Kick-off: desk holder that turns a phone to follow a face

A retail chain that sells phone accessories under its own name wants this for people who film, teach or call alone. The holder stands on a desk and turns the phone so that the speaker stays in the picture. They plan 60,000 a year and reopen the price every autumn, so our cost ex works must start at 13 US dollars or less.

What it has to do:
- Work with any phone and any app, with nothing installed or paired.
- Follow sideways at 40 degrees/s or faster, through any number of turns on battery.
- Find a face 450 mm above the desk at 0.5 m, and track it out to 2.5 m.
- Hold phones 7 to 12 mm thick with their case and up to 165 mm long, upright or on their side. Rated payload is 0.5 kg. Loading and removal with one hand is wanted.
- Stand with that payload on a desk that slopes 5 degrees any way.
- Fit photo tripods: 1/4-20 UNC to ISO 1222, heads up to 45 mm across. People grab the top there, so allow 10 N sideways on it.
- Run 2.5 hours on a charge at a mean draw of 2.1 W. Charge from any 5 V USB-C supply and keep working meanwhile.
- Fit a 110 mm cube without the phone and weigh 260 g at most, as it travels in bags.
- Live indoors at 10 to 30 °C, among dust and crumbs.
- Look like a small friendly creature, with no fasteners in sight from above.

We have our own toolroom, machining, plastics and assembly floors. Within a day's drive are suppliers for sheet metal, castings, rubber, springs, electronics, plating, extrusions, print and packaging.

The designer's answer:

**What the phone asks of the holder**

The worst phone weighs 0.5 kg and is 165 mm long. Upright, it puts its weight about 160 mm above the desk, so it decides the footprint. On its side it decides the drive. Its inertia is 0.5 × 0.165² / 12 = 0.0011 kg m², and the turning body adds about 0.0002. Reaching 40 degrees/s (0.7 rad/s) in 0.1 s takes 0.009 N m. A phone 3.5 mm off the axis on a 5 degree slope adds 0.0015 N m, so the need is about 0.011 N m.

**Who watches the face**

The phone's own camera would cost nothing, but it needs an app, which the brief rules out. The holder gets its own 2 MP camera and processor. A face 450 mm up at 0.5 m lies 39 degrees above a lens at 42 mm. A level camera would waste half its picture on the desk, so it looks up by 15 degrees and sees from 16 below level to 46 above. Because it sees the error directly, the turning axis needs no encoder or home switch. That saving serves the 13 dollars.

**Endless turns without a slip ring**

With the battery and processor in the base, the camera's signals would have to cross the turning joint. A plain cable ends the endless turns, and a slip ring takes a noticeable share of the cost. I put everything electric into the turning body. Only bearings and gear teeth meet the base.

**The pan drive**

A small geared stepper (28 mm can, 1:16 inside) gives 0.009 N m at 25 rpm. Straight on the axis it falls short of 0.011 N m, and its small shaft would carry every knock. So it rides in the body, and its 16-tooth pinion walks round a fixed 48-tooth gear of module 0.7, with centres 22.4 mm apart. That gives 0.009 × 3 × 0.95 = 0.026 N m at 50 degrees/s, over twice the need.

At a 0.015 N m holding torque the tooth force is 0.043 N m / 16.8 mm = 2.6 N, so moulded teeth are enough: acetal for the gear, PA6 for the pinion. A flange under the gear's teeth stops the pinion from creeping off its shaft. Backlash of 0.24 mm leaves 0.8 degrees of play, which a face in a wide picture tolerates. Two rubber washers under the motor's ears damp its steps.

**One steel piece from tripod to bearings**

On a tripod the holder cannot tip away from a hand. Ten newtons at the top, 95 mm up, load the upper bearing with 10 × (95 − 18) / 7 = 110 N, as the two bearings' centres are 7 mm apart. A 688 bearing carries roughly 700 N at rest. The moulded seat sees 110 / (16 × 2.8) = 2.5 MPa.

A moulded post with a threaded insert is cheaper, but its diameter scatters by far more than a bearing's bore allows. I turn the spindle from free-cutting steel, with the tripod thread in its foot. At 8 mm diameter it bends at 800 N mm / 50 mm³ = 16 MPa. The upper inner ring slides under a 20 N wave washer, so scatter in the moulded shoulder cannot load the balls.

The base's central tube bears on the tripod head. Holding 890 N mm on its 9 mm radius takes 99 N of clamp. Finger-tight, at 0.3 N m, the screw gives about 240 N.

**Standing up**

Ballast would steady the holder but breaks the 260 g limit. Instead the feet stand at the corners of a 50 mm square, and their pads reach 27 mm from the axis. They also leave room for the tripod head. With 0.5 kg aboard, the common centre of mass is about 125 mm up and 2.4 mm off centre, so it tips at about 11 degrees.

**Gripping any thickness**

A hinged jaw is the simplest. With its pivot 11 mm below the pad's middle it would turn 24 degrees between a 7 and a 12 mm phone, so it lies flat on one thickness only. I let it slide: 8 mm of travel, for 6 to 14 mm between the pads. Two springs of 0.74 N/mm press with 13 N on a 7 mm phone and 21 N on a 12 mm one.

The pad sits 11.3 mm above the springs and the slider is 34.9 mm long. With a phone in place it would jam only at friction above 34.9 / (2 × 11.3) = 1.5, and it runs greased. The jaw stands taller than the shoulders opposite and flares back at 40 degrees, so the edge of a phone up to about 11 mm thick can push it open. For a thicker one, the jaw must first be pushed back by hand. The slot is open at both ends and takes any width.

**Power**

2.1 W for 2.5 hours is 5.3 Wh. A 1,200 mAh cell holds 4.4 Wh. The 103450 cell holds 1.8 Ah × 3.7 V = 6.7 Wh, or 2.7 hours with 85% usable. It stands on edge beside the motor, using height that the motor and main board need anyway. With the cable in, the supply carries the load and the cell only charges, except that on a weak port it must cover the peaks.

**Shapes for 60,000 a year**

This volume pays for hardened moulds, so the housings are ABS with walls near 2 mm and draft along the pull. The black chassis carries everything that turns, and slides in its mould form the lens seat and the rear panel. The white shell has a polished cavity, and two slides free the raised wings that make the creature. The jaw is PC-ABS, because phone edges strike it. Gripping pads are pressed EPDM; foot pads and motor dampers are cut from strip. The spindle and the aluminium bezel are turned. Motor, cell, camera, bearings, switch and connectors are bought.

**Cables, assembly and service**

All cables plug into the main board and lie above the chassis floor, clear of the gears.

1. Bearings and the gear with its spindle go into the chassis.
2. Rear board, camera on its bracket, motor, cell and main board follow from above. The open body is tested here.
3. The jaw is laid in the shell's top, and the cap is screwed over it from inside.
4. The shell goes on with four screws from below, which the base then hides.
5. Three screws from underneath hold the base. Bezel and lens ring are bonded last.

For a new cell, those seven screws come out.

**Check against the brief**

- Any phone, any app: met.
- 40 degrees/s, endless: met by calculation, 50 degrees/s. With the charging cable in, the cable limits the turns.
- Face 450 mm up at 0.5 m: to be tested. The picture reaches 46 degrees, and the ring must not clip it. The lens's 5.6 mm mouth passes rays 45 degrees off its axis, so its pupil lies at most 2.8 mm behind its front. That is 5.7 mm behind the ring's front and 0.7 mm below its middle, so the 46 degree ray leaves 5.7 × 1.036 − 0.7 = 5.2 mm above the middle. The ring's opening is therefore 10.6 mm wide, in a bezel with a 14.2 mm bore. An opening of 7.4 mm could clip all above 38 degrees, the face's upper half. The picture's top corners may still be clipped, but a centred face stays clear of them. Tracking to 2.5 m: to be tested.
- 7 to 12 mm thick, up to 165 mm long, both ways up: met, 6 to 14 mm.
- 0.5 kg payload: met for drive and stand. The grip is soft: friction left out, a 7 mm phone starts to lean at about 0.5 N on its top edge, so hard taps rock it. The whole holder tips at about 0.7 N there, so stiffer springs would gain little.
- One hand: missed. Pulling out an 8 mm phone takes about 2 × 0.6 × 14.8 = 18 N, and the holder weighs 2.3 N. The other hand must hold it. Pushed straight down between the pads, a phone may need up to 60 N, an estimate to be tested. One hand needs a lever that it can squeeze to open the jaw while it holds the phone; reach, weight and cost have to be worked out.
- 5 degree slope: met, about 11.
- Tripod thread and 45 mm heads: met; heads up to 50 mm pass between the feet.
- 10 N sideways: bearings, spindle and clamp hold by calculation. The chassis floor, which is cut open beside the bearing tube for the pinion, is to be tested.
- 2.5 hours at 2.1 W: to be tested; 2.7 hours calculated.
- USB-C, working while charging: missed on weak ports, as charger and load together draw up to 0.44 + 0.55 = 1 A. The charger must keep to what the port offers, serve the load first and there let the cell cover its peaks. A 0.5 A port then leaves 5 × 0.5 − 2.1 = 0.4 W at best for charging. At 4.75 V, less 0.4 V in the diode, it leaves 4.35 × 0.5 − 2.1 = 0.08 W, so there the cell hardly fills until tracking stops. How the charger learns what a port offers has to be worked out, as the five leads from the rear board are all taken. The closed shell may warm by about 20 K, so in a 30 °C room the charge may pause while tracking goes on. Such cells stop charging at about 45 °C, so at 30 + 20 = 50 °C we need one that may charge at up to 60 °C, and a charger set to match. Whether such a cell fits the pocket and holds the 5.3 / 0.85 = 6.2 Wh needed is to be checked. To be tested.
- 110 mm cube: met, inside a 92 mm circle and 95.3 mm high.
- 260 g: 230 g estimated, to be weighed.
- Dust: a skirt dips 2.4 mm into the base and stops crumbs there. There is no seal, so fine dust is to be tested. On top, the deck's window lies open for 8 mm behind the shut jaw. Crumbs fall through it onto the greased slider and can block the jaw, so a cover that moves with the jaw has to be worked out.
- Creature look, hidden fasteners: met.
- 13 dollars: not costed. The missing slip ring, encoder and second motor serve it, as do the moulded gears. The price of one motor is that the phone cannot tilt.

**Open points**

The model that follows still lacks these changes.

- Charger, cell and the window's cover hold up its release.
- The lever does not: one hand is a wish, and the buyer can say whether it is worth the cost.

design.py (build123d, millimetres) builds the pieces and their assembly, and ends with product, the parts list, where each made piece names the folder of its shop programs. Its other words: bodies: what moves as one, the first standing still; joins: how the copies of a body hold; joints: a tree, each at 0 in the pose drawn; flexible: thin and springy; stops: copies that meet at the end of a range; couples: gears, screws, belts and cables; springs: their two ends; cables: drawn only; order: each copy with the way it comes from, and how far; show: about six seconds of the product at work; carries: the load of its use; yearly: how many are made in a year; spec: the ratings, loads, sizes and flows of such a product; drives: what moves each axis; tools: tool points with their payload. Part 1 of 2:

FILE: design.py
"""Face-tracking phone holder: a body that pans on a low base, with a camera in front and a sprung phone grip on top."""
import functools
import math

from build123d import *


# General
WALL = 2.0  # usual moulded wall
RIB = 1.4
DRAFT = 0.7  # degrees, on ribs and bosses
LEAD_IN = 0.4
ROOT_ROUND = 0.6  # at the roots of bosses
GLUE_GAP = 0.1
SMALL_SCREW, BIG_SCREW = (2.2, 6.5, 4.2, 1.8), (2.9, 9.5, 5.5, 2.4)  # thread, length, head, head's height
SMALL_PILOT, SMALL_CLEAR, SMALL_BOSS = 1.75, 2.5, 4.6
BIG_PILOT, BIG_CLEAR, BIG_BOSS = 2.3, 3.3, 5.4

# Shell
SHELL_LOW, SHELL_TOP = 24.5, 76.5
FLANK = [(45.1, 16), (45, SHELL_LOW), (44.7, 32), (43.9, 45), (42.6, 57.5), (41.8, 63), (40.4, 67.6), (38.3, 71.1), (35.2, 74.1), (31.3, SHELL_TOP)]  # radius, height
SHELL_GAP = 0.1  # to the chassis
WING = [(118, 65), (92, 65.6), (72, 64), (55, 58), (45, 51.8), (39.3, 47.2), (37, 42.5), (37.1, 38.3), (39.4, 35), (44.3, 32.3), (53, 30.5), (63, 29.3), (78, 28.1), (97, 27.5), (118, 27.5)]  # degrees from the front, height
WING_SHIFT = (0.1, -1.5)  # the wing's face is the flank, moved out and forward
WING_BEVEL = 32  # degrees
LENS_Z = 42.0
ARCH_R, ARCH_FLARE = 12.9, 10.0
PANEL_W, PANEL_TOP, PANEL_R = 35.0, 43.5, 5.0  # rear panel
PILLARS = [(x, y) for x in (-27, 27) for y in (-21, 21)]  # the shell's screws
PILLAR_TOP, PILLAR_D, PILLAR_BORE, PILLAR_SOCKET = 62.0, 8.6, 6.0, 0.8
SUNK_WALL = 1.8  # round the hollows in the shell's top

# Base
BASE_LOW, SEAM = 7.0, 19.7
DISH = [(30, BASE_LOW), (34.5, 7.3), (38.6, 8.1), (41.8, 9.8), (43.5, 12.3), (44.2, 15.8), (44.4, SEAM)]  # radius, height
BASE_WALL, RIM_BORE, RIM_DEPTH, RIM_ROUND = 1.8, 85.8, 3.2, 0.4
FOOT_AT = 24.9  # x and y of each foot's tip
FOOT = [(0.4, 2.9, 0), (2, 4.4, 0), (4.7, 6.2, 0.3), (7.5, 7.5, 0.9), (11, 8.4, 1.7)]  # height, radius, lean toward the middle in x and y
FOOT_BLEND = 1.2
FOOT_PAD = (4.4, 1.0)  # diameter, thickness
SEAT_LOW, TRIPOD_SEAT, SOCKET_PLAY = 6.0, 18.0, 0.1  # the tube in the base that takes the gear's hub, and bears on a tripod's head
TRIPOD_THREAD, TRIPOD_DEPTH, TRIPOD_DRILL = (6.35, 1.27), 6.5, (5.1, 8.6)  # 1/4-20 UNC tripod socket to ISO 1222, in the spindle's foot; drill and its depth
KEYS, KEY_W, KEY_H = 3, 1.6, 3.0  # on the gear's hub; in the base's slots they line up the screws' holes
GEAR_SCREW_R = 12.5
GEAR_SCREWS = [(GEAR_SCREW_R * math.cos(math.radians(a)), GEAR_SCREW_R * math.sin(math.radians(a))) for a in (90, 210, 330)]
WELL_D, WELL_BORE, BASE_RIBS = 7.6, 4.9, 6

# Pan drive
MODULE, GEAR_TEETH, PINION_TEETH, SHIFT, BACKLASH = 0.7, 48, 16, 0.3, 0.24
CENTRES = MODULE * (GEAR_TEETH + PINION_TEETH) / 2
GEAR_LOW, GEAR_FACE, GEAR_TOP, GEAR_CUP = 12.5, 6.5, 25.5, (27.4, 30.8)  # the cup's bore and outside
GEAR_FLANGE = (39.0, 1.2)  # under the teeth, so that the pinion cannot creep off its shaft: diameter, thickness
BEARING = (8.0, 10.6, 11.0, 16.0, 5.0)  # 688: bore, inner ring, outer ring's bore, outside, width
BEARING_Z = (15.5, 22.5)
WAVE_WASHER = (10.8, 8.2, 0.12, 0.5)  # presses the upper inner ring down with 20 N: outside, bore, sheet, working height (1.0 free)
HUB_LOW, HUB_D, POST_TOP = SEAT_LOW + 0.2, 13.9, BEARING_Z[1] + BEARING[4] + WAVE_WASHER[3]
SPINDLE_ROOT, SPINDLE_FLANGE, SPINDLE_NECK = 9.5, (12.5, 14.1, 15.1), 10.2  # flange: diameter, underside, top
TIGHT_SEAT, SLIDING_SEAT, SEAT_STEP = 8.006, 7.99, BEARING_Z[0] + BEARING[4] + 0.5  # k5 below the step, g6 above it
POST_SCREW, POST_THREAD, POST_DRILL = (3, 6, 5.7, 1.65), 6.5, (2.5, 8.5)  # M3 button head; tapped depth; drill and its depth
PRESS = 0.09  # interference on a diameter in moulded holes; knurls stand 0.15 further out and are not drawn
TUBE_D, TUBE_SHOULDER, SEAT_LAND = 19.8, 13.6, 2.8  # the seats grip over this land and are drafted beyond it
MOTOR_Z = 31.5  # the face of the motor's ears
CAN_D, CAN_H, CAN_OFFSET = 28, 19, 8
EAR_PITCH, EAR_W, EAR_T, EAR_HOLE = 35, 7, 0.8, 4.2
SHAFT_D, SHAFT_L, FLATS, FLATS_L, SHAFT_BOSS = 5, 10, 3, 6, (9, 1.5)
COVER_W, COVER_OUT = 14.6, 17
EARS = [(CENTRES - CAN_OFFSET, y) for y in (-EAR_PITCH / 2, EAR_PITCH / 2)]
DAMPER, DAMPER_SQUEEZE = (10.2, 4.1, 1.0), 0.15  # outside, bore, thickness
EAR_WASHER, POST_WASHER = (6, 2.7, 0.5), (11, 3.7, 0.8)
PINION_H = 7.5

# Chassis
BAND_LOW, BAND_INSET = 21.1, 0.8
SKIRT = [(44.2, BAND_LOW), (43.4, 20.3), (42.35, 20.3), (42.3, 17.3)]  # radius, height; it dips into the base
NOTCH_W = 1.5
FLOOR = 28.5  # its top
LINING = 4.0  # the chassis' inside, under the flank
LAP = 1.6  # of arch and panel behind the shell
ARCH_BACK = -35.5  # the floor is open from here to the arch
PANEL_IN, PANEL_T, PANEL_RECESS = 36.5, 1.8, (31.0, 29.5, 41.7)  # recess: width, foot, top

# Camera
BEZEL_D, BEZEL_BORE, BEZEL_H, BEZEL_RIM, BEZEL_LAND = 17.5, 14.2, 2.8, 1.8, 0.2
APERTURE = 10.6  # clears a ray 46 degrees above level to a pupil 2.8 behind the lens's front
LENS_SEAT, WINDOW_D, WINDOW_T, RING_LIP = -42.1, 11.8, 1.0, 0.8
WINDOW_SEAT = BEZEL_H - RING_LIP
CAMERA_W, CAMERA_T, BARREL_D, BARREL_L, GLASS_D = 8.5, 4.5, 7.0, 5.4, 5.6
CAMERA_FRONT, CAMERA_TILT = -41.9, 15  # it looks up by this angle, and sees from 16 degrees below level to 46 above
FLEX_W, FLEX_T, FLEX_TAIL = 6.0, 0.3, 3.0
BRACKET_SCREWS = [(x, -27.6) for x in (-6, 6)]
BRACKET_T, BRACKET_W, BRACKET_ENDS, BRACKET_WALL = 1.8, 17.4, (-37.3, -23.5), (-32.4, -30.3, 43.0)  # wall: front, back, top
BRACKET_KEY, SLIDE_IN = (1.6, -26.5, -22.0), 3.5  # key on the floor: width, front, rear; bracket and rear board slide home by this much

# Cell, boards and controls
CELL_T, CELL_W, CELL_L, CELL_BOARD, CELL_X = 10, 34, 51.5, 4.5, -20  # 103450, on edge
CELL_PAD, CELL_BUFFER, BUFFER_SQUEEZE = (28, 20, 1.0), (22, 8, 1.5), 0.4  # foam tape at its side; foam at its front end and top: length, width, thickness
CRADLE_L, CRADLE_H, CRADLE_T, CELL_SWELL = 30, 24.5, 1.8, 0.6  # the pocket's walls, and the room for the pouch to swell
HOLD_DOWN = (-19.5, 18.0)  # hangs from the shell over the cell: outer side, length
BOARD_T, BOARD_HOLE, BOARD_PLAY, MAIN_Z, REAR_Z = 1.6, SMALL_CLEAR, 0.15, 54.0, 31.5
MAIN_OUTLINE = [(-16.5, -34.2), (17.5, -34.2), (22.45, -29), (22.45, -16.45), (33, -16.45), (36, -12), (36, 12), (33, 16.45), (22.45, 16.45), (22.45, 29.8),
                (-7.75, 29.8), (-7.75, 7), (-6.5, 5), (-6.5, -27.8), (-16.5, -27.8)]  # it nests between the right pillars and the cell's pocket
REAR_OUTLINE = [(-19, 28.4), (-7.5, 28.4), (-7.5, 21.8), (8, 21.8), (11, 23.3), (21, 23.3), (21, 36.2), (-19, 36.2)]
FRONT_POSTS, REAR_POSTS = [(x, -31) for x in (-13, 13)], [(-3, 14.5), (32.4, 0)]  # under the main board
REAR_SCREWS, REAR_GUIDES = [(-15.8, 32.2), (18.3, 26)], (29, 35)  # the rear board slides in between two ribs
POST_D, POST_CORE = 4.8, 2.6
XH = dict(pitch=2.5, end=2.45, front=3.4, back=2.35, high=7.0, plug=9.8, hole=0.95)  # JST XH
PH = dict(pitch=2.0, end=1.95, front=2.8, back=1.7, high=6.0, plug=8.0, hole=0.75)  # JST PH
MOTOR_SOCKET, CELL_SOCKET = (XH, 5, -1.6, -13.5, 90), (PH, 3, -1, 26.4, 0)  # series, ways, x, y, turn
MAIN_SOCKET, REAR_SOCKET = (PH, 5, 12.5, 26.4, 0), (PH, 5, -0.4, 26.4, 0)  # the harness' ends
FLEX_SOCKET, FLEX_SOCKET_SIZE = (0, -28.2), (15.1, 5.6, 2.0)
USB_AT, USB_SHELL, USB_MOUTH, USB_PLUG = (0, 33.9), (8.94, 3.26, 6.8), (8.34, 2.56, 6.2), (12.6, 6.8)  # USB Type-C receptacle
USB_LEGS = [(x, y) for x in (-4.32, 4.32) for y in (-3, 0.8)]
USB_Z = REAR_Z + BOARD_T + USB_SHELL[1] / 2
SWITCH_AT, SWITCH_AXIS, SWITCH_FRONT, SWITCH_TIP, PLUNGER_D, SWITCH_TRAVEL = (11, 31.7), 4.0, 2.6, 5.85, 3.5, 0.25
SWITCH_PINS = [(-2.25, 0, 1.0), (2.25, 0, 1.0), (-3.5, -2.5, 1.3), (3.5, -2.5, 1.3)]  # x, y, hole
CONTROLS_Z = REAR_Z + BOARD_T + SWITCH_AXIS
BUTTON_D, BUTTON_L, BUTTON_FLANGE, BUTTON_GRIP = 5.8, 4.6, (7.4, 1.0), 0.06  # the flange keeps it captive, 0.5 behind the panel
BUTTON_BACK = 0.7  # free between flange and switch
LAMP_X, PIPE_D, PIPE_BLOCK = -11, 3.0, 3.8

# Cap and jaw
DOME_R, DOME_Z = 39.6, 51.2
DECK, SLOT_FRONT, SLOT_DRAFT, GAP_W, GAP_ROUND, CAP_ROUND = 79.4, -7.3, 1.0, 19.7, 0.8, 0.6
SLOT_BACK, SLOT_LEAN = 14.8, 22  # the slot's rear wall leans back to make room for a fingertip
CAP_SCREWS, CAP_PILOT = [(x, y) for x in (-16, 16) for y in (-14, 18)], 2.0  # their bosses reach this deep into sockets in the shell
PHONE_MIN, PHONE_MAX = 6.0, 14.0  # between the pads, shut and open
JAW_TRAVEL = PHONE_MAX - PHONE_MIN
PAD_T, PAD_PROUD = 1.5, 0.3
PAD_RAMP, SHOULDER_RAMP, JAW_RAMP = 12, 86.0, 87.8
SHOULDER_PAD_X, SHOULDER_PAD_FOOT = (11.4, 23.0), 2.2  # the foot is caught between deck and shell
SHOULDER_FACE = SLOT_FRONT + PAD_PROUD
JAW_FACE = SHOULDER_FACE + PHONE_MIN
JAW_ARCH = [(0, 95.3), (3.8, 94.8), (8.3, 93), (12.8, 90.1), (16, 87.7), (20, 84.6)]  # x, height
JAW_LOW, JAW_RIM, JAW_GROOVE = 80.0, 1.4, (1.2, 0.6)  # the groove under the rim: height, depth
JAW_W, JAW_FRONT, JAW_BACK, JAW_WALL = 38.0, JAW_FACE + 0.2, JAW_FACE + 7.2, 1.6
JAW_KNEE, JAW_FLARE, KNEE_ROUND, PAD_SUNK = 90.0, 40, 2.5, 0.15  # above the knee the face leans back, and a phone rides on the hard rim
SLIDER_W, SLIDER_NOSE, SLIDER_TAIL, SLIDER_LOW, SLIDER_PLAY = 21.0, -18.5, 16.4, 71.0, 0.15  # the jaw's foot, which runs between the shell's track and the deck
SLIDER_TOP, TRACK_FLOOR, TRACK_T = DECK - WALL - SLIDER_PLAY, SLIDER_LOW - 0.1, 1.6
SPRING_D, WIRE, COILS, SPRING_FREE, SPRING_L = 4.5, 0.6, 30, 39.0, 31.0  # two of 0.74 N/mm
SPRING_X, SPRING_Z, SPRING_FRONT, SPRING_PLAY = 6.4, 73.35, SLIDER_NOSE + 1.7, 0.2
SPRING_LUG, SPRING_TAKE_UP = 2.4, 0.5  # a lug in the track lifts each spring this far off the end of its channel

ON_FLOOR = (Align.CENTER, Align.CENTER, Align.MIN)


def sin(degrees):
    return math.sin(math.radians(degrees))


def cos(degrees):
    return math.cos(math.radians(degrees))


def tan(degrees):
    return math.tan(math.radians(degrees))


def beside(points, inset, tangents=None):
    """The points of a smooth curve that runs inset to the left of the one through these."""
    curve = Edge.make_spline([Vector(p) for p in points], tangents and [Vector(t) for t in tangents])
    ways = [curve.tangent_at(Vector(p)) for p in points]
    return [(u - inset * t.Y, v + inset * t.X) for (u, v), t in zip(points, ways)]


def turned(points):
    """A solid of revolution about z from (radius, height) corners."""
    with BuildPart() as body:
        with BuildSketch(Plane.YZ):
            with BuildLine():
                Polyline(*points, close=True)
            make_face()
        revolve(axis=Axis.Z)
    return body.part


def boss(at, d, root, tip, draft=DRAFT):
    """A round boss or core pin, d across at its tip and drafted from there to its root."""
    wide = d / 2 + abs(tip - root) * tan(draft)
    return Pos(*at) * turned([(0, root), (wide, root), (d / 2, tip), (0, tip)])


def pillar(at, d, root, tip, draft=DRAFT, blend=ROOT_ROUND):
    """A boss that stands on a flat floor, with a round at its root."""
    wide = d / 2 + abs(tip - root) * tan(draft)
    with BuildPart() as body:
        with BuildSketch(Plane.YZ) as profile:
            sole = root - math.copysign(0.2, tip - root)
            with BuildLine():
                Polyline((0, sole), (wide + 1.1 * blend, sole), (wide + 1.1 * blend, root), (wide, root), (d / 2, tip), (0, tip), close=True)
            make_face()
            fillet(profile.vertices().sort_by_distance((wide, root))[0], blend)
        revolve(axis=Axis.Z)
    return Pos(*at) * body.part


def pin(at, d, z0, z1):
    return Pos(*at, min(z0, z1)) * Solid.make_cylinder(d / 2, abs(z1 - z0))


def block(x0, x1, y0, y1, z0, z1):
    return Pos(min(x0, x1), min(y0, y1), min(z0, z1)) * Solid.make_box(abs(x1 - x0), abs(y1 - y0), abs(z1 - z0))


def rib(x0, x1, y0, y1, root, tip, draft=DRAFT):
    """A drafted rib with this rectangle at its root."""
    lose = 2 * abs(tip - root) * tan(draft)
    with BuildPart() as body:
        for z, less in ((root, 0), (tip, lose)):
            with BuildSketch(Plane.XY.offset(z)):
                with Locations(((x0 + x1) / 2, (y0 + y1) / 2)):
                    Rectangle(abs(x1 - x0) - less, abs(y1 - y0) - less)
        loft(ruled=True)
    return body.part


def layer(z0, z1):
    return block(-60, 60, -60, 60, z0, z1)


def facing(x, y, z, way):
    """A place whose z points to the front (-1) or to the rear (1)."""
    return Location(Plane((x, y, z), x_dir=(-way, 0, 0), z_dir=(0, way, 0)))


# Skins

@functools.cache
def skin(inset=0.0):
    """The body's flank and shoulder as one solid, inset under the outside."""
    points = beside(FLANK, inset)
    with BuildPart() as body:
        with BuildSketch(Plane.YZ):
            with BuildLine():
                Spline(*points)
                Polyline(points[-1], (0, points[-1][1]), (0, points[0][1]), points[0])
            make_face()
        revolve(axis=Axis.Z)
    return body.part


def on_flank(angle, z):
    """A point of the right flank, and the normal there."""
    curve = Edge.make_spline([Vector(p) for p in FLANK])
    spot = curve.intersect(Axis((0, z, 0), (1, 0, 0))).vertices()[0].center()
    way, out = curve.tangent_at(spot), Vector(sin(angle), -cos(angle), 0)
    return out * spot.X + Vector(0, 0, z), out * way.Y - Vector(0, 0, way.X)


@functools.cache
def wing(side):
    """A raised wing: highest at its bevelled front tip, and fading into the flank behind."""
    spots = [on_flank(*p) for p in WING]
    steps = list(range(len(WING)))
    edge = Edge.make_spline([p for p, _ in spots], parameters=steps)
    slopes = [n.cross(edge.tangent_at(p)) * cos(WING_BEVEL) + n * sin(WING_BEVEL) for p, n in spots]
    under = [p - s * 1.0 for (p, _), s in zip(spots, slopes)]
    over = [p + s * 3.4 for (p, _), s in zip(spots, slopes)]
    rings = [[Vector(20, p.Y, p.Z) for p in under], under, over, [Vector(52, p.Y, p.Z) for p in over]]
    rings = [[Vector(side * p.X, p.Y, p.Z) for p in ring] for ring in rings]
    bevel = Solid.make_loft([Wire([Edge.make_spline(r, parameters=steps), Edge.make_line(r[-1], r[0])]) for r in rings], ruled=True)
    return bevel & Pos(side * WING_SHIFT[0], WING_SHIFT[1]) * skin()


@functools.cache
def shell_outside():
    with BuildPart() as body:
        add(skin())
        add([wing(-1), wing(1)])
    return body.part


def arch(grow=0.0, flared=True):
    """The arch round the lens, as a prism through the front."""
    r, lean = ARCH_R + grow, 1.2 if flared else 7
    foot = r / cos(lean) + (LENS_Z - SHELL_LOW) * tan(lean)
    side = (r * cos(lean), LENS_Z + r * sin(lean))
    with BuildPart() as prism:
        with BuildSketch(Plane.XZ.offset(30)) as face:
            with BuildLine():
                ThreePointArc(side, (0, LENS_Z + r), (-side[0], side[1]))
                half = [side, (foot, SHELL_LOW), (foot + 1.2 * ARCH_FLARE, SHELL_LOW), (foot + 1.2 * ARCH_FLARE, SHELL_LOW - 1)] if flared else [side, (foot, SHELL_LOW)]
                Polyline(*half, *[(-x, z) for x, z in half[::-1]])
            make_face()
            if flared:
                fillet([v for v in face.vertices() if abs(abs(v.X) - foot) < 0.01], ARCH_FLARE - grow)
        extrude(amount=20)
    return prism.part


def panel(grow=0.0):
    """The rear panel, as a prism through the back whose inner face is flat and drafted."""
    half, top = PANEL_W / 2 + grow, PANEL_TOP + grow
    foot = half + (top - SHELL_LOW) * tan(1.5)
    with BuildPart() as prism:
        with BuildSketch(Plane.XZ.offset(-50)) as face:
            Polygon((-foot, SHELL_LOW - 1), (foot, SHELL_LOW - 1), (half, top), (-half, top), align=None)
            fillet(face.vertices().group_by(Axis.Y)[-1], PANEL_R + grow)
        extrude(amount=20)
        split(bisect_by=Plane((0, PANEL_IN, CONTROLS_Z), z_dir=(0, cos(DRAFT), -sin(DRAFT))))
    return prism.part


@functools.cache
def dish(inset=0.0):
    """The base's bowl as one solid, inset under the outside."""
    ends = [(1, 0), (sin(1.5), cos(1.5))]
    points = beside(DISH, inset, ends)
    points[-1] = (points[-1][0], SEAM + bool(inset))
    with BuildPart() as body:
        with BuildSketch(Plane.YZ):
            with BuildLine():
                Spline(*points, tangents=ends)
                Polyline(points[-1], (0, points[-1][1]), (0, points[0][1]), points[0])
            make_face()
        revolve(axis=Axis.Z)
    return body.part


@functools.cache
def feet(inset=0.0):
    """The four bullet-shaped feet, or the hollows in them."""
    rows = [(z + inset * up, r - inset * less, lean) for (z, r, lean), up, less in zip(FOOT, (1.25, 0.9, 0.5, 0.35, 0.25), (0.3, 0.65, 0.87, 0.95, 1))]
    with BuildPart() as foot:
        for z, r, lean in rows:
            with BuildSketch(Plane((FOOT_AT - lean, FOOT_AT - lean, z), x_dir=(-1, -1, 0), z_dir=(0, 0, 1))):
                Circle(r)
        loft()
    return [Rot(0, 0, a) * foot.part for a in range(0, 360, 90)]


def slot_rear(z):
    return SLOT_BACK + (z - DECK) * tan(SLOT_LEAN)


@functools.cache
def dome(inset=0.0, low=SHELL_TOP):
    """The cap as one solid: a spherical dome with the phone's slot across it and a gap in front."""
    deck, top, r = DECK - inset, DOME_Z + DOME_R + 1, DOME_R - inset
    front, back, half, lean = SLOT_FRONT - inset - 0.9 * bool(inset), inset / cos(SLOT_LEAN), GAP_W / 2 + inset, (top - deck) * tan(SLOT_DRAFT)
    with BuildPart() as body:
        with Locations(Location((0, 0, DOME_Z), (90, 0, 0)) * Rot(0, 90, -90)):
            Sphere(r)
        split(bisect_by=Plane.XY.offset(low))
        with BuildSketch(Plane.YZ):
            Polygon((front, deck), (slot_rear(deck) + back, deck), (slot_rear(top) + back, top), (front - lean, top), align=None)
        extrude(amount=DOME_R, both=True, mode=Mode.SUBTRACT)
        with BuildSketch(Plane.XZ):
            Polygon((-half, deck), (half, deck), (half + lean, top), (-half - lean, top), align=None)
        extrude(amount=DOME_R, mode=Mode.SUBTRACT)
        if not inset:
            fillet([e for e in body.edges() if e.center().Z > DECK + 1], CAP_ROUND)
            fillet([e for e in body.edges() if abs(e.center().Z - DECK) < 0.01 and abs(abs(e.center().X) - half) < 0.01], GAP_ROUND)
    return body.part


# Base

def base_wells():
    """The wells for the gear's screws, cored from below."""
    seat = GEAR_LOW - BASE_WALL
    return [tool for at in GEAR_SCREWS for tool in (boss(at, WELL_BORE, BASE_LOW - 1, seat, 1), pin(at, SMALL_CLEAR, seat, GEAR_LOW))]


def hub_socket():
    """The bore for the gear's hub, and the slots for its keys, which flare at the top."""
    r, half, low = HUB_D / 2 + SOCKET_PLAY, KEY_W / 2 + SOCKET_PLAY, GEAR_LOW - KEY_H - 0.3
    wide = r + (GEAR_LOW - SEAT_LOW) * tan(DRAFT)
    with BuildPart() as socket:
        with BuildSketch(Plane.YZ):
            side = [(half, low), (half, GEAR_LOW - 0.8), (half + 0.8, GEAR_LOW)]
            Polygon(*side, *[(-y, z) for y, z in side[::-1]], align=None)
        slot = extrude(amount=TRIPOD_SEAT / 2 + 0.5, mode=Mode.PRIVATE)
        add(turned([(0, SEAT_LOW), (r, SEAT_LOW), (wide, GEAR_LOW - LEAD_IN), (wide + LEAD_IN, GEAR_LOW), (0, GEAR_LOW)]))
        with PolarLocations(0, KEYS):
            add(slot)
    return socket.part


def make_base():
    floor = BASE_LOW + BASE_WALL
    with BuildPart() as base:
        add(dish())
        fillet(base.edges().filter_by(GeomType.CIRCLE).sort_by(Axis.Z)[-1], RIM_ROUND)
        add(feet())
        fillet(base.edges(Select.NEW), FOOT_BLEND)
        add([dish(BASE_WALL), *feet(BASE_WALL)], mode=Mode.SUBTRACT)
        add(boss((0, 0), RIM_BORE - 0.1, SEAM + 1, SEAM - RIM_DEPTH), mode=Mode.SUBTRACT)  # room for the chassis' skirt
        add([pillar((0, 0), TRIPOD_SEAT + 0.4, floor, GEAR_LOW, 1), boss((0, 0), TRIPOD_SEAT, BASE_LOW + 1, SEAT_LOW, 3)])
        add([pillar(at, WELL_D, floor, GEAR_LOW, 1) for at in GEAR_SCREWS])
        with PolarLocations(0, BASE_RIBS, 30):
            add(rib(TRIPOD_SEAT / 2 - 1, 23, -RIB / 2, RIB / 2, floor - 0.5, floor + 2))
        add([hub_socket(), *base_wells()], mode=Mode.SUBTRACT)
        with GridLocations(2 * FOOT_AT, 2 * FOOT_AT, 2, 2):
            Cylinder(FOOT_PAD[0] / 2 + 0.05, FOOT_PAD[1], align=ON_FLOOR, mode=Mode.SUBTRACT)
    return base.part


def make_foot_pad():
    with BuildPart() as pad:
        Cylinder(FOOT_PAD[0] / 2, FOOT_PAD[1], align=ON_FLOOR)
    return pad.part


# Gears

def gear_outline(teeth, shift, first):
    """Involute teeth, 20 degrees, with fully rounded roots; the first stands at that angle."""
    pitch = MODULE * teeth / 2
    base, root, foot, tip = pitch * cos(20), *(pitch + MODULE * (shift + k) for k in (-1.4, -1, 1))
    involute = lambda r: math.sqrt(max((r / base) ** 2 - 1, 0)) - math.acos(min(base / r, 1))
    thick = MODULE * (math.pi / 2 + 2 * shift * tan(20)) - BACKLASH / 2
    half = lambda r: math.degrees(thick / (2 * pitch) + involute(pitch) - involute(r))
    at = lambda r, a: (r * cos(a), r * sin(a))
    radii, step = [foot + (tip - foot) * k / 4 for k in range(5)], 360 / teeth
    with BuildSketch() as outline:
        with BuildLine():
            for a in (first + k * step for k in range(teeth)):
                Spline(*[at(r, a - half(r)) for r in radii])
                ThreePointArc(at(tip, a - half(tip)), at(tip, a), at(tip, a + half(tip)))
                Spline(*[at(r, a + half(r)) for r in radii[::-1]])
                ThreePointArc(at(foot, a + half(foot)), at(root, a + step / 2), at(foot, a + step - half(foot)))
        make_face()
    return outline.sketch


def make_spindle():
    """One piece of steel from the tripod's thread to the bearings; its knurled root fills the gear's hub."""
    root, flange, neck, tight, sliding = (d / 2 for d in (SPINDLE_ROOT, SPINDLE_FLANGE[0], SPINDLE_NECK, TIGHT_SEAT, SLIDING_SEAT))
    under, over, shoulder, step, top = (z - HUB_LOW for z in (*SPINDLE_FLANGE[1:], BEARING_Z[0], SEAT_STEP, POST_TOP))
    drill, drilled, tripod = POST_DRILL[0] / 2, top - POST_DRILL[1], TRIPOD_DRILL[0] / 2
    with BuildPart() as spindle:
        add(turned([(0, 0), (root - LEAD_IN, 0), (root, LEAD_IN), (root, under), (flange, under), (flange, over), (neck, over), (neck, shoulder),
                    (tight, shoulder), (tight, step), (sliding, step + 0.5), (sliding, top - LEAD_IN / 2), (sliding - LEAD_IN / 2, top), (0, top)]))
        add(turned([(0, drilled - drill / tan(70)), (drill, drilled), (drill, top), (0, top)]), mode=Mode.SUBTRACT)
        add(pin((0, 0), POST_SCREW[0], top - POST_THREAD, top), mode=Mode.SUBTRACT)
        add(turned([(0, 0), (tripod, 0), (tripod, TRIPOD_DRILL[1]), (0, TRIPOD_DRILL[1] + tripod / tan(70))]), mode=Mode.SUBTRACT)
        add(pin((0, 0), TRIPOD_THREAD[0], 0, TRIPOD_DEPTH), mode=Mode.SUBTRACT)
    return spindle.part


def spindle_seat():
    r, flange, under = (SPINDLE_ROOT - PRESS) / 2, SPINDLE_FLANGE[0] / 2 + 0.2, SPINDLE_FLANGE[1]
    return turned([(0, HUB_LOW), (r, HUB_LOW), (r, under - LEAD_IN), (r + LEAD_IN, under), (flange, under), (flange, GEAR_LOW + WALL), (0, GEAR_LOW + WALL)])


def make_fixed_gear():
    web, teeth_low, key_low = GEAR_LOW + WALL, GEAR_TOP - GEAR_FACE, GEAR_LOW - KEY_H
    with BuildPart() as gear:
        add([boss((0, 0), GEAR_CUP[1] - 0.2, teeth_low, GEAR_LOW), pin((0, 0), GEAR_FLANGE[0], teeth_low - GEAR_FLANGE[1], teeth_low)])
        extrude(Pos(0, 0, teeth_low) * gear_outline(GEAR_TEETH, -SHIFT, 180 / GEAR_TEETH), GEAR_FACE, dir=(0, 0, 1))
        add(boss((0, 0), GEAR_CUP[0] - 0.2, GEAR_TOP, web), mode=Mode.SUBTRACT)
        add(boss((0, 0), HUB_D, GEAR_LOW, HUB_LOW))
        chamfer(gear.edges().filter_by(GeomType.CIRCLE).sort_by(Axis.Z)[0], LEAD_IN)
        with BuildSketch(Plane.YZ):
            side = [(KEY_W / 2 - 0.3, key_low), (KEY_W / 2, key_low + 0.6), (KEY_W / 2, GEAR_LOW)]
            Polygon(*side, *[(-y, z) for y, z in side[::-1]], align=None)
        key = extrude(amount=TRIPOD_SEAT / 2, mode=Mode.PRIVATE)
        with PolarLocations(0, KEYS):
            add(key)
        add([boss(at, SMALL_BOSS - 0.3, web, web + 3.7) for at in GEAR_SCREWS])
        add([pin(at, SMALL_PILOT, GEAR_LOW, teeth_low) for at in GEAR_SCREWS], mode=Mode.SUBTRACT)
        add(spindle_seat(), mode=Mode.SUBTRACT)
    return gear.part


def make_pinion():
    with BuildPart() as pinion:
        extrude(gear_outline(PINION_TEETH, SHIFT, 0), PINION_H, dir=(0, 0, 1))
        with BuildSketch():  # for the motor's 5 mm shaft with two flats
            Circle((SHAFT_D - PRESS) / 2)
            Rectangle(FLATS - PRESS, SHAFT_D, mode=Mode.INTERSECT)
        extrude(amount=PINION_H, mode=Mode.SUBTRACT)
        chamfer(pinion.faces().sort_by(Axis.Z)[-1].inner_wires()[0].edges(), LEAD_IN)
    return pinion.part


# Chassis

def lens_tool():
    """The bezel's seat and the camera's hole, drawn from the front."""
    r, hole = BEZEL_D / 2 + GLUE_GAP, WINDOW_D / 2 + GLUE_GAP
    return facing(0, LENS_SEAT, LENS_Z, -1) * turned([(0, -3), (hole, -3), (hole, 0), (r, 0), (r, 4), (0, 4)])


def panel_tool():
    """The rear recess with the holes for socket, button and light pipe, drawn from behind."""
    width, low, top = PANEL_RECESS
    face, mouth = PANEL_IN + PANEL_T, USB_AT[1] + USB_SHELL[2] / 2
    with BuildPart() as tool:
        for depth in (0, 8):
            more = depth * tan(1.5)
            with BuildSketch(Plane(facing(0, face + depth, (low + top) / 2, 1))):
                RectangleRounded(width + 2 * more, top - low + 2 * more, PANEL_R - 1.5 + more)
        loft(ruled=True)
        with BuildSketch(Plane(facing(USB_AT[0], face, USB_Z, 1))):
            RectangleRounded(*USB_PLUG, 2.5)
        extrude(amount=mouth + 0.1 - face)
        with BuildSketch(Plane(facing(0, face, 0, 1))):
            with Locations((-USB_AT[0], USB_Z)):
                SlotOverall(USB_SHELL[0] + 0.6, USB_SHELL[1] + 0.6)
            with Locations((-SWITCH_AT[0], CONTROLS_Z)):
                Circle(BUTTON_D / 2 + 0.35)
            with Locations((-LAMP_X, CONTROLS_Z)):
                Circle((PIPE_D + GLUE_GAP) / 2)
        extrude(amount=-PANEL_T - 0.5)
    return tool.part


def arch_room():
    """The hollow behind the arch, open through the floor."""
    return arch(LAP, flared=False) & Pos(0, ARCH_BACK, FLOOR) * Rot(DRAFT * 3, 0, 0) * block(-30, 30, -20, 0, -10, 40)


def chassis_cores():
    """What is cored from below: the pillars' wells and the board posts."""
    return [boss(at, PILLAR_BORE, FLOOR - WALL - 1, PILLAR_TOP - WALL, 0.6) for at in PILLARS] + [
        boss(at, POST_CORE, FLOOR - WALL - 1, MAIN_Z - SMALL_SCREW[1] - 1.2) for at in FRONT_POSTS + REAR_POSTS]


def bearing_seats():
    r, shoulder = (BEARING[3] - PRESS) / 2, TUBE_SHOULDER / 2
    low, mid, high = BEARING_Z[0], BEARING_Z[0] + BEARING[4], BEARING_Z[1]
    lower = [(r + LEAD_IN, low), (r + 0.07, low + LEAD_IN), (r, mid - SEAT_LAND), (r, mid)]
    upper = [(r, high), (r, high + SEAT_LAND), (r + 0.07, FLOOR - LEAD_IN), (r + LEAD_IN, FLOOR)]
    return turned([(0, low), *lower, (shoulder, mid), (shoulder - 0.03, (mid + high) / 2), (shoulder, high), *upper, (0, FLOOR)])


def cell_pocket():
    """Walls on all four sides of the cell. The rear ones bear on the pouch's shoulders and leave its protection board free."""
    left, right, top = CELL_X - CELL_PAD[2] + 0.05, CELL_X + CELL_T + CELL_SWELL, FLOOR + CRADLE_H
    front, rear, middle = -CELL_L / 2 - CELL_BUFFER[2] + BUFFER_SQUEEZE, CELL_L / 2 - CELL_BOARD + 0.2, CELL_X + CELL_T / 2
    fence, post = MAIN_Z + BOARD_T + 1, FRONT_POSTS[0]
    return [
        rib(left - CRADLE_T, left, -CRADLE_L / 2, CRADLE_L / 2, FLOOR, top),
        *[rib(left - 7, left - 1, side * 8, side * (8 + RIB + 0.1), FLOOR, top - 5) for side in (-1, 1)],
        rib(left - 1, right, front - CRADLE_T, front, FLOOR, top),
        rib(post[0] - 1.5, post[0] + 1.5, post[1], front - 1, FLOOR, top - 0.5),
        rib(right, right + CRADLE_T, -17, -9, FLOOR, top - 3),
        rib(right, right + CRADLE_T, 9, rear + CRADLE_T, FLOOR, fence),
        rib(right + 1, REAR_POSTS[0][0], REAR_POSTS[0][1] - 0.9, REAR_POSTS[0][1] + 0.9, FLOOR, top),
        rib(middle + 2.5, right + 1, rear, rear + CRADLE_T, FLOOR, top),
        rib(left - 3, middle - 2.1, rear, rear + CRADLE_T, FLOOR, top)]


@functools.cache
def make_chassis():
    under, seat = FLOOR - WALL, MOTOR_Z - DAMPER[2] + DAMPER_SQUEEZE
    with BuildPart() as chassis:
        add(skin(WALL + SHELL_GAP) & layer(SHELL_LOW - 1, FLOOR) + arch(LAP, flared=False) + panel(LAP))  # floor, and the pilot for the shell
        add(skin(BAND_INSET) & layer(BAND_LOW, SHELL_LOW - SHELL_GAP) + arch(-SHELL_GAP) + panel(-SHELL_GAP))  # band, arch and rear panel
        add(turned([(0, BAND_LOW), *SKIRT, (0, SKIRT[-1][1])]))
        add(skin(LINING) & layer(0, under) + block(-30, 30, -50, -30, FLOOR, 70) + arch_room(), mode=Mode.SUBTRACT)
        with BuildSketch(Plane.XZ.offset(SKIRT[2][0] + 0.1)) as notch:
            with Locations((0, BAND_LOW)):
                Rectangle(NOTCH_W, 5, align=(Align.CENTER, Align.MAX))
            fillet(notch.vertices().group_by(Axis.Y)[-1], NOTCH_W / 3)
        extrude(amount=6, mode=Mode.SUBTRACT)

        # Bearing tube and motor seats
        add(pillar((0, 0), TUBE_D - 0.3, under, BEARING_Z[0]))
        add([bearing_seats(), pin((CENTRES, 0), MODULE * (PINION_TEETH + 4), under, FLOOR)], mode=Mode.SUBTRACT)
        for at in EARS:
            add(boss(at, DAMPER[0] - 0.1, FLOOR, seat) - boss(at, DAMPER[0] - 2.3, seat, FLOOR))
            add([pillar(at, SMALL_BOSS, under, under - 1.2), boss(at, BIG_BOSS, FLOOR, seat), boss(at, DAMPER[1] - 0.1, seat, MOTOR_Z + EAR_T - 0.1)])

        # Pillars for the shell, posts and bosses for the boards and the bracket
        add([pillar(at, PILLAR_D, FLOOR, PILLAR_TOP + PILLAR_SOCKET, 0.6) for at in PILLARS])
        add([boss(at, BIG_BOSS + 0.3, PILLAR_TOP + PILLAR_SOCKET, PILLAR_TOP, 15) for at in PILLARS], mode=Mode.SUBTRACT)
        add([pillar(at, POST_D, FLOOR, MAIN_Z) for at in FRONT_POSTS + REAR_POSTS])
        add([pillar(at, SMALL_BOSS, FLOOR, REAR_Z) for at in REAR_SCREWS])
        add([pillar(at, SMALL_BOSS, under, under - 3.5) for at in BRACKET_SCREWS])
        add(rib(-BRACKET_KEY[0] / 2, BRACKET_KEY[0] / 2, *BRACKET_KEY[1:], FLOOR, FLOOR + BRACKET_T))
        for edge, out in ((min(REAR_OUTLINE)[0], -1), (max(REAR_OUTLINE)[0], 1)):
            add(rib(edge + out * (BOARD_PLAY - 0.05), edge + out * (BOARD_PLAY + RIB), *REAR_GUIDES, FLOOR, REAR_Z + BOARD_T))
        add(cell_pocket())

        # Holes
        add(chassis_cores(), mode=Mode.SUBTRACT)
        add([pin(at, BIG_CLEAR, PILLAR_TOP - WALL, PILLAR_TOP) for at in PILLARS], mode=Mode.SUBTRACT)
        add([boss(at, SMALL_PILOT - 0.08, MAIN_Z, MAIN_Z - SMALL_SCREW[1] + 0.4) for at in FRONT_POSTS + REAR_POSTS], mode=Mode.SUBTRACT)
        add([pin(at, SMALL_PILOT, under - 4, MOTOR_Z + 2) for at in EARS + REAR_SCREWS + BRACKET_SCREWS], mode=Mode.SUBTRACT)
        add([lens_tool(), panel_tool()], mode=Mode.SUBTRACT)
    return chassis.part


def make_damper():
    with BuildPart() as damper:
        Cylinder(DAMPER[0] / 2, DAMPER[2], align=ON_FLOOR)
        Hole(DAMPER[1] / 2)
    return damper.part


def foam(length, width, thickness):
    with BuildPart() as pad:
        with BuildSketch():
            RectangleRounded(length, width, 2)
        extrude(amount=thickness)
    return pad.part


def make_cell_pad():
    return foam(*CELL_PAD)


def make_cell_buffer():
    return foam(*CELL_BUFFER)


def camera_place():
    """The middle of the camera's back, with z along its view."""
    return Pos(0, CAMERA_FRONT, LENS_Z) * Rot(-CAMERA_TILT, 0, 0) * facing(0, CAMERA_T + BARREL_L - 0.1, 0, -1)


def make_bracket():
    top, half, nose = FLOOR + BRACKET_T, CAMERA_W / 2, BRACKET_ENDS[0] + 0.4
    front, back, high = BRACKET_WALL
    with BuildPart() as bracket:
        with BuildSketch(Plane.XY.offset(FLOOR)):
            with Locations((0, sum(BRACKET_ENDS) / 2)):
                RectangleRounded(BRACKET_W, BRACKET_ENDS[1] - BRACKET_ENDS[0], 1)
            with Locations((0, BRACKET_KEY[1] - SLIDE_IN - 0.1)):
                Rectangle(BRACKET_KEY[0] + 0.2, 10, align=(Align.CENTER, Align.MIN), mode=Mode.SUBTRACT)
        extrude(amount=BRACKET_T)
        add([rib(-half - 1, half + 1, front, back, top, high), rib(-1.2, 1.2, nose, front + 1, top, high - 1)])
        add(camera_place() * block(-CAMERA_W, CAMERA_W, -half, 20, 0, 20), mode=Mode.SUBTRACT)  # the camera lies back in this seat, between the next two ribs
        add([rib(side * (half - 0.05), side * (half + 1.6), nose, back, top, high) for side in (-1, 1)])
        add([pin(at, SMALL_CLEAR, FLOOR, top) for at in BRACKET_SCREWS], mode=Mode.SUBTRACT)
    return bracket.part


# Lens

def make_bezel():
    r, bore = BEZEL_D / 2, BEZEL_BORE / 2
    with BuildPart() as bezel:
        with BuildSketch(Plane.XZ):
            Polygon((bore, 0), (r, 0), (r, BEZEL_RIM), (bore + BEZEL_LAND, BEZEL_H), (bore, BEZEL_H), align=None)
        revolve(axis=Axis.Z)
    return bezel.part


def make_window():
    with BuildPart() as window:
        Cylinder(WINDOW_D / 2, WINDOW_T, align=ON_FLOOR)
    return window.part


def make_lens_ring():
    with BuildPart() as ring:
        Cylinder((BEZEL_BORE - GLUE_GAP) / 2, BEZEL_H, align=ON_FLOOR)
        add([boss((0, 0), WINDOW_D + 2 * GLUE_GAP, 0, WINDOW_SEAT), boss((0, 0), APERTURE - 0.2, BEZEL_H, WINDOW_SEAT, 8)], mode=Mode.SUBTRACT)
    return ring.part


# Shell

def track(grow=0.0):
    """The trough in the shell's top that the jaw's slider runs in, or with grow its outside."""
    half, more = SLIDER_W / 2 + SLIDER_PLAY + grow, (SHELL_TOP - SLIDER_TOP) * tan(DRAFT)
    return rib(-half - more, half + more, SLIDER_NOSE - 1 - grow, SLIDER_TAIL + JAW_TRAVEL + 0.4 + grow, SHELL_TOP, TRACK_FLOOR - TRACK_T * bool(grow))


def hold_down(inset=0.0):
    """The hollow foot that keeps the cell down in its pocket."""
    low, half = FLOOR + CELL_W + CELL_BUFFER[2] - BUFFER_SQUEEZE, HOLD_DOWN[1] / 2 - inset
    return rib(HOLD_DOWN[0] + inset, -SLIDER_W / 2 - 0.3 - inset, -half, half, SHELL_TOP, low + inset)


def shell_room():
    cups = [boss(at, SMALL_BOSS + 2 * WALL, SHELL_TOP, SHELL_TOP - CAP_PILOT - SUNK_WALL) for at in CAP_SCREWS]
    return (skin(WALL) & layer(0, SHELL_TOP - WALL)) - [track(SUNK_WALL), hold_down(), *cups]


def shell_hollows():
    """What is sunk into the top: the track round the springs' lugs, the hold-down's core, and the sockets for the cap."""
    lugs = [rib(x - SPRING_LUG / 2, x + SPRING_LUG / 2, SPRING_FRONT + SPRING_L - 0.03, DOME_R, TRACK_FLOOR, SPRING_Z + SPRING_D / 2 - 0.1) for x in (-SPRING_X, SPRING_X)]
    r, low = SMALL_BOSS / 2 + SOCKET_PLAY, SHELL_TOP - CAP_PILOT
    socket = turned([(0, low), (r, low), (r + 0.03, SHELL_TOP - LEAD_IN), (r + LEAD_IN, SHELL_TOP), (0, SHELL_TOP)])
    return [track() - lugs, hold_down(SUNK_WALL), *[Pos(*at) * socket for at in CAP_SCREWS]]


def shell_bosses():
    """The screws' bosses, cored right up to the wall so that the shoulder does not sink."""
    deep = PILLAR_TOP + BIG_SCREW[1] - 1.2
    return [boss(at, BIG_BOSS, SHELL_TOP, PILLAR_TOP) - pin(at, BIG_PILOT, PILLAR_TOP, deep) - boss(at, BIG_PILOT - 0.2, deep, SHELL_TOP) for at in PILLARS]


def shell_holes():
    return [pin(at, SMALL_CLEAR, SHELL_TOP - CAP_PILOT - SUNK_WALL, SHELL_TOP - CAP_PILOT) for at in CAP_SCREWS]


@functools.cache
def make_shell():
    with BuildPart() as shell:
        add(shell_outside())
        split(bisect_by=Plane.XY.offset(SHELL_LOW))
        add(shell_room() - shell_bosses(), mode=Mode.SUBTRACT)
        add([arch(), panel(), *shell_hollows(), *shell_holes()], mode=Mode.SUBTRACT)
    return shell.part


# Cap and jaw

def across(corners, half=JAW_W, knee=None):
    """A prism from left to right through these (y, height) corners; the corner named as knee is rounded."""
    with BuildPart() as prism:
        with BuildSketch(Plane.YZ) as profile:
            Polygon(*corners, align=None)
            if knee:
                fillet(profile.vertices().sort_by_distance(knee)[0], KNEE_ROUND)
        extrude(amount=half, both=True)
    return prism.part


def pocket_back(z):
    """The wall that a shoulder pad is stuck on."""
    return SHOULDER_FACE - PAD_T - (z - DECK) * tan(SLOT_DRAFT)


def cap_openings():
    """The pockets of the shoulder pads, and the window whose ends stop the jaw; the jaw's head passes its wide part."""
    under, top = DECK - WALL, DOME_Z + DOME_R
    with BuildPart() as openings:
        with BuildSketch(Plane.XY.offset(under)):
            for width, length in ((SLIDER_W + 0.5, JAW_TRAVEL), (JAW_W + 0.6, SPRING_TAKE_UP)):
                with Locations((0, JAW_FRONT)):
                    Rectangle(width, JAW_BACK - JAW_FRONT + length, align=(Align.CENTER, Align.MIN))
        extrude(amount=WALL + 0.1)
        for side in (-1, 1):
            for z in (under, top):
                back, front = pocket_back(z), SHOULDER_FACE + PAD_PROUD
                with BuildSketch(Plane.XY.offset(z)):
                    with Locations((side * sum(SHOULDER_PAD_X) / 2, (back + front) / 2)):
                        Rectangle(SHOULDER_PAD_X[1] - SHOULDER_PAD_X[0] + 0.2 + 2 * (z - under) * tan(DRAFT), front - back)
            loft(ruled=True)
    return openings.part


@functools.cache
def make_cap():
    foot = SHELL_TOP - CAP_PILOT
    with BuildPart() as cap:
        add(dome())
        add(dome(WALL, SHELL_TOP - 1), mode=Mode.SUBTRACT)
        add([boss(at, SMALL_BOSS, DECK + 8, foot) & dome(WALL / 2, foot) for at in CAP_SCREWS])
        add(cap_openings(), mode=Mode.SUBTRACT)
        add([boss(at, SMALL_PILOT - 0.1, foot, DOME_Z + math.sqrt((DOME_R - WALL) ** 2 - math.hypot(*at) ** 2)) for at in CAP_SCREWS], mode=Mode.SUBTRACT)
    return cap.part


def make_shoulder_pad_right():
    """It rises through the deck to the shoulder's top, where it is bevelled to lead the phone in."""
    under, top, toe = DECK - WALL, SHOULDER_RAMP + 3, SHOULDER_FACE + SHOULDER_PAD_FOOT
    with BuildPart() as pad:
        add(across([(pocket_back(SHELL_TOP), SHELL_TOP), (toe, SHELL_TOP), (toe, under), (SHOULDER_FACE, under), (SHOULDER_FACE, SHOULDER_RAMP),
                    (SHOULDER_FACE - (top - SHOULDER_RAMP) * tan(PAD_RAMP), top), (pocket_back(top), top)]))
        with BuildSketch(Plane.XZ) as outline:
            with Locations((0, DOME_Z)):
                Circle(math.sqrt(DOME_R ** 2 - pocket_back(top) ** 2) - 0.1)
            with Locations((SHOULDER_PAD_X[0], SHELL_TOP)):
                Rectangle(SHOULDER_PAD_X[1] - SHOULDER_PAD_X[0], DOME_R, align=(Align.MIN, Align.MIN), mode=Mode.INTERSECT)
            fillet(outline.vertices().filter_by(lambda v: v.Y > DECK), 0.5)
        extrude(amount=DOME_R, mode=Mode.INTERSECT)
    return pad.part


def make_shoulder_pad_left():
    with BuildPart() as pad:
        add(mirror(make_shoulder_pad_right(), Plane.YZ, mode=Mode.PRIVATE))
    return pad.part


def jaw_arch(inset=0.0):
    """The jaw's arched outline, as a prism from front to rear."""
    points = beside(JAW_ARCH[:0:-1] + [(-x, z) for x, z in JAW_ARCH], inset)
    half, low, top = JAW_W / 2 - inset, JAW_LOW + inset, JAW_ARCH[0][1] + 1
    lean = (top - low) * tan(SLOT_DRAFT)
    with BuildPart() as prism:
        with BuildSketch(Plane.XZ) as face:
            with BuildLine():
                Spline(*points)
                Polyline(points[-1], (points[-1][0], DECK), (points[0][0], DECK), points[0])
            make_face()
            Polygon((-half, low), (half, low), (half - lean, top), (lean - half, top), align=None, mode=Mode.INTERSECT)
            fillet([v for v in face.vertices() if inset or v.Y > low + 1], 1)
        extrude(amount=DOME_R, both=True)
    return prism.part


def flare(z):
    """Where the rim's ramp lies at this height."""
    return JAW_FRONT + (JAW_KNEE - JAW_LOW) * tan(DRAFT) + (z - JAW_KNEE) * tan(JAW_FLARE)


def behind_pad(depth):
    """All that lies more than this behind the jaw pad's face, which is upright, slopes back, and then follows the flare just under the rim."""
    top, y = JAW_ARCH[0][1] + 1, JAW_FACE + depth
    sunk, ramp = PAD_SUNK + depth / cos(JAW_FLARE), JAW_RAMP - depth * tan(PAD_RAMP / 2)
    rise = (y - sunk - flare(ramp)) / (tan(JAW_FLARE) - tan(PAD_RAMP))
    knee = (y + rise * tan(PAD_RAMP), ramp + rise)
    return across([(y, SLIDER_LOW), (SLIDER_TAIL, SLIDER_LOW), (SLIDER_TAIL, top), (flare(top) + sunk, top), knee, (y, ramp)], knee=knee)


def jaw_recesses():
    """The pad's recess and the groove under the rim, drawn from the front."""
    return [jaw_arch(JAW_RIM) - behind_pad(PAD_T) - block(-JAW_W, JAW_W, SLIDER_TAIL - 1, DOME_R, DECK, 100),
            block(-SLIDER_W / 2 - 1, SLIDER_W / 2 + 1, -DOME_R, JAW_FRONT + JAW_GROOVE[1], JAW_LOW - JAW_GROOVE[0], JAW_LOW)]

def jaw_cores():
    """What is cored from below: the springs' channels with their slits, the pocket between them, and the hollows of the head, whose tops lean back with the pad to keep its wall even."""
    half, roof = SPRING_D / 2 + SPRING_PLAY, SPRING_Z + SPRING_D / 2 + SPRING_PLAY
    end, inner = SPRING_FRONT + SPRING_L + SPRING_TAKE_UP, SPRING_X - half - 1.2
    lanes = [(-inner, inner), *[(x - half, x + half) for x in (-SPRING_X, SPRING_X)]]
    pockets = [rib(*lane, SPRING_FRONT - 0.03, end, SLIDER_LOW, roof) for lane in lanes]
    slits = [rib(x - SPRING_LUG / 2 - 0.3, x + SPRING_LUG / 2 + 0.3, end - 1, SLIDER_TAIL + 1, SLIDER_LOW, roof) for x in (-SPRING_X, SPRING_X)]
    front, back, top = JAW_FACE + PAD_T + RIB, JAW_BACK - JAW_WALL, JAW_KNEE + 0.5
    blades = [rib(*lane, front, back, SLIDER_LOW, top) for lane in lanes]
    blades += [rib(side * (SLIDER_W / 2 + 0.3), side * (JAW_W / 2 - JAW_WALL), front, back, JAW_LOW, top) & Pos(0, 0, -WALL) * jaw_arch() for side in (-1, 1)]
    return pockets + slits + [blade & behind_pad(PAD_T + RIB) for blade in blades]


@functools.cache
def make_jaw():
    top, knee = JAW_ARCH[0][1] + 1, (flare(JAW_KNEE), JAW_KNEE)
    with BuildPart() as jaw:
        add(jaw_arch())
        add(across([(JAW_FRONT, JAW_LOW), (JAW_BACK, JAW_LOW), (JAW_BACK - (top - JAW_LOW) * tan(DRAFT), top), (flare(top), top), knee], knee=knee), mode=Mode.INTERSECT)
        fillet([e for e in jaw.faces().sort_by(Axis.Y)[-1].edges() if e.center().Z > JAW_LOW + 1], CAP_ROUND)
        add(block(-SLIDER_W / 2, SLIDER_W / 2, JAW_FRONT, JAW_BACK, SLIDER_TOP, JAW_LOW))  # neck
        add(rib(-SLIDER_W / 2, SLIDER_W / 2, SLIDER_NOSE, SLIDER_TAIL, SLIDER_TOP, SLIDER_LOW))  # slider, greased
        add(jaw_recesses() + jaw_cores(), mode=Mode.SUBTRACT)
    return jaw.part


def make_jaw_pad():
    with BuildPart() as pad:
        add(jaw_arch(JAW_RIM + GLUE_GAP))
        add(behind_pad(0), mode=Mode.INTERSECT)
        add(behind_pad(PAD_T), mode=Mode.SUBTRACT)
    return pad.part


def make_jaw_spring():
    return make_ring(SPRING_D, SPRING_D - 2 * WIRE, SPRING_L)


# Boards and controls

def socket_pins(series, ways, x, y, turn):
    return [(x + (k - (ways - 1) / 2) * series["pitch"] * cos(turn), y + (k - (ways - 1) / 2) * series["pitch"] * sin(turn)) for k in range(ways)]


def bare_board(outline, screws, sockets):
    with BuildPart() as board:
        with BuildSketch() as face:
            Polygon(*outline, align=None)
            fillet(face.vertices(), 1)
            with Locations(*screws):
                Circle(BOARD_HOLE / 2, mode=Mode.SUBTRACT)
            for socket in sockets:
                with Locations(*socket_pins(*socket)):
                    Circle(socket[0]["hole"] / 2, mode=Mode.SUBTRACT)
        extrude(amount=BOARD_T)
    return board.part


def make_main_board():
    return bare_board(MAIN_OUTLINE, FRONT_POSTS + REAR_POSTS, [MOTOR_SOCKET, CELL_SOCKET, MAIN_SOCKET])


def make_rear_board():
    with BuildPart() as board:
        add(bare_board(REAR_OUTLINE, REAR_SCREWS, [REAR_SOCKET]))
        for x, y, d in SWITCH_PINS:
            with Locations((SWITCH_AT[0] + x, SWITCH_AT[1] + y)):
                Hole(d / 2)
        with BuildSketch():
            with Locations(*[(USB_AT[0] + x, USB_AT[1] + y) for x, y in USB_LEGS]):
                SlotOverall(1.2, 0.6, rotation=90)
        extrude(amount=BOARD_T, mode=Mode.SUBTRACT)
    return board.part


def make_button():
    with BuildPart() as button:
        Cylinder(BUTTON_FLANGE[0] / 2, BUTTON_FLANGE[1], align=ON_FLOOR)
        add(boss((0, 0), BUTTON_D - 0.1, BUTTON_FLANGE[1], BUTTON_L))
        fillet(button.edges().filter_by(GeomType.CIRCLE).sort_by(Axis.Z)[-1], 0.6)
        depth, r = SWITCH_TIP - SWITCH_FRONT - BUTTON_BACK, (PLUNGER_D - BUTTON_GRIP) / 2
        add(turned([(0, 0), (r + 0.3, 0), (r, 0.3), (r, depth), (0, depth)]), mode=Mode.SUBTRACT)
    return button.part


def make_light_pipe():
    """A peg through the panel, and behind it a prism that turns the lamps' light."""
    half = PIPE_BLOCK / 2
    with BuildPart() as pipe:
        for z, low, high, side in ((0, -half - 0.8, half, half), (-PIPE_BLOCK, -half - 0.7, -half + 0.3, half - 0.1)):
            with BuildSketch(Plane.XY.offset(z)):
                Polygon((-side, low), (side, low), (side, high), (-side, high), align=None)
        loft(ruled=True)
        Cylinder(PIPE_D / 2, PANEL_T + 0.3, align=ON_FLOOR)
        chamfer(pipe.edges().filter_by(GeomType.CIRCLE).sort_by(Axis.Z)[-1], 0.3)
    return pipe.part



def make_screw(d, length, head, high):
    tip, taper = 0.1 * d, 0.8 * d
    with BuildPart() as screw:
        add(turned([(0, -length), (tip, -length), (d / 2, taper - length), (d / 2, 0), (head / 2, 0), (head / 2, 0.58 * high), (head / 3, high), (0, high)]))
        with BuildSketch(Plane.XY.offset(high)):
            Rectangle(head / 2, head / 8)
            Rectangle(head / 8, head / 2)
        extrude(amount=-0.6 * high, mode=Mode.SUBTRACT)
    return screw.part


def make_post_screw():
    d, length, head, high = POST_SCREW
    with BuildPart() as screw:
        add(turned([(0, -length), (0.4 * d, -length), (d / 2, 0.1 * d - length), (d / 2, 0), (head / 2, 0), (head / 2, 0.15 * high), (0.45 * head, 0.4 * high), (0.22 * head, high), (0, high)]))
        with BuildSketch(Plane.XY.offset(high)):
            RegularPolygon(1, 6, major_radius=False)
        extrude(amount=-0.6 * high, mode=Mode.SUBTRACT)
    return screw.part


def make_wave_washer():
    outside, bore, sheet, high = WAVE_WASHER
    wave = (high - sheet) / 2
    rims = [Edge.make_spline([(d / 2 * cos(a), d / 2 * sin(a), wave + wave * cos(3 * a)) for a in range(0, 360, 10)], periodic=True) for d in (bore, outside)]
    with BuildPart() as washer:
        extrude(Face.make_surface_from_curves(*rims), amount=sheet, dir=(0, 0, 1))
    return washer.part


def make_ring(outside, bore, high, edge=0.0):
    with BuildPart() as ring:
        Cylinder(outside / 2, high, align=ON_FLOOR)
        if edge:
            chamfer(ring.edges().filter_by(GeomType.CIRCLE), edge)
        Hole(bore / 2)
    return ring.part


def make_motor():
    with BuildPart() as motor:
        with Locations((0, -CAN_OFFSET, -CAN_H)):
            Cylinder(CAN_D / 2, CAN_H, align=ON_FLOOR)
        fillet(motor.edges().group_by(Axis.Z)[0], 0.8)
        with BuildSketch(Plane.XY.offset(-EAR_T)):
            with Locations((0, -CAN_OFFSET)):
                SlotOverall(EAR_PITCH + EAR_W, EAR_W)
                with GridLocations(EAR_PITCH, 0, 2, 1):
                    Circle(EAR_HOLE / 2, mode=Mode.SUBTRACT)
        extrude(amount=EAR_T)
        Cylinder(SHAFT_BOSS[0] / 2, SHAFT_BOSS[1], align=ON_FLOOR)
        Cylinder(SHAFT_D / 2 + 0.05, 12, mode=Mode.SUBTRACT)
    return motor.part


def make_motor_cover():
    with BuildPart() as cover:
        with Locations((0, -CAN_OFFSET - COVER_OUT, 1 - CAN_H)):
            Box(COVER_W, COVER_OUT, CAN_H - 2.5, align=(Align.CENTER, Align.MIN, Align.MIN))
        fillet(cover.edges().filter_by(Axis.Z), 1)
        with Locations((0, -CAN_OFFSET, -CAN_H / 2)):
            Cylinder(CAN_D / 2, CAN_H, mode=Mode.SUBTRACT)
    return cover.part


def make_motor_shaft():
    with BuildPart() as shaft:
        add(pin((0, 0), SHAFT_D, -5.5, SHAFT_L))
        add([block(-SHAFT_D, SHAFT_D, side * FLATS / 2, side * SHAFT_D, SHAFT_L - FLATS_L, SHAFT_L) for side in (-1, 1)], mode=Mode.SUBTRACT)
    return shaft.part


def make_cell():
    with BuildPart() as cell:
        with Locations((-CELL_BOARD / 2, 0, CELL_T / 2)):
            Box(CELL_L - CELL_BOARD, CELL_W, CELL_T)
        fillet(cell.edges().filter_by(Axis.X), 0.3 * CELL_T)
        fillet(cell.faces().sort_by(Axis.X)[0].edges(), 0.12 * CELL_T)
    return cell.part


def make_cell_protection():
    with BuildPart() as board:
        with Locations(((CELL_L - CELL_BOARD) / 2, 0, CELL_T / 2)):
            Box(CELL_BOARD, CELL_W - 1.5, 3.6)
        fillet(board.faces().sort_by(Axis.X)[-1].edges(), 0.5)
    return board.part


def make_camera():
    with BuildPart() as camera:
        Box(CAMERA_W, CAMERA_W, CAMERA_T, align=ON_FLOOR)
        add(block(-FLEX_W / 2, FLEX_W / 2, 0, CAMERA_W / 2 + FLEX_TAIL, 0.3, 0.3 + FLEX_T))
    return camera.part


def make_camera_barrel():
    with BuildPart() as barrel:
        Cylinder(BARREL_D / 2, BARREL_L - 0.1, align=ON_FLOOR)
        chamfer(barrel.edges().sort_by(Axis.Z)[-1], 0.2)
        add(pin((0, 0), GLASS_D, BARREL_L - 1.5, BARREL_L), mode=Mode.SUBTRACT)
    return barrel.part
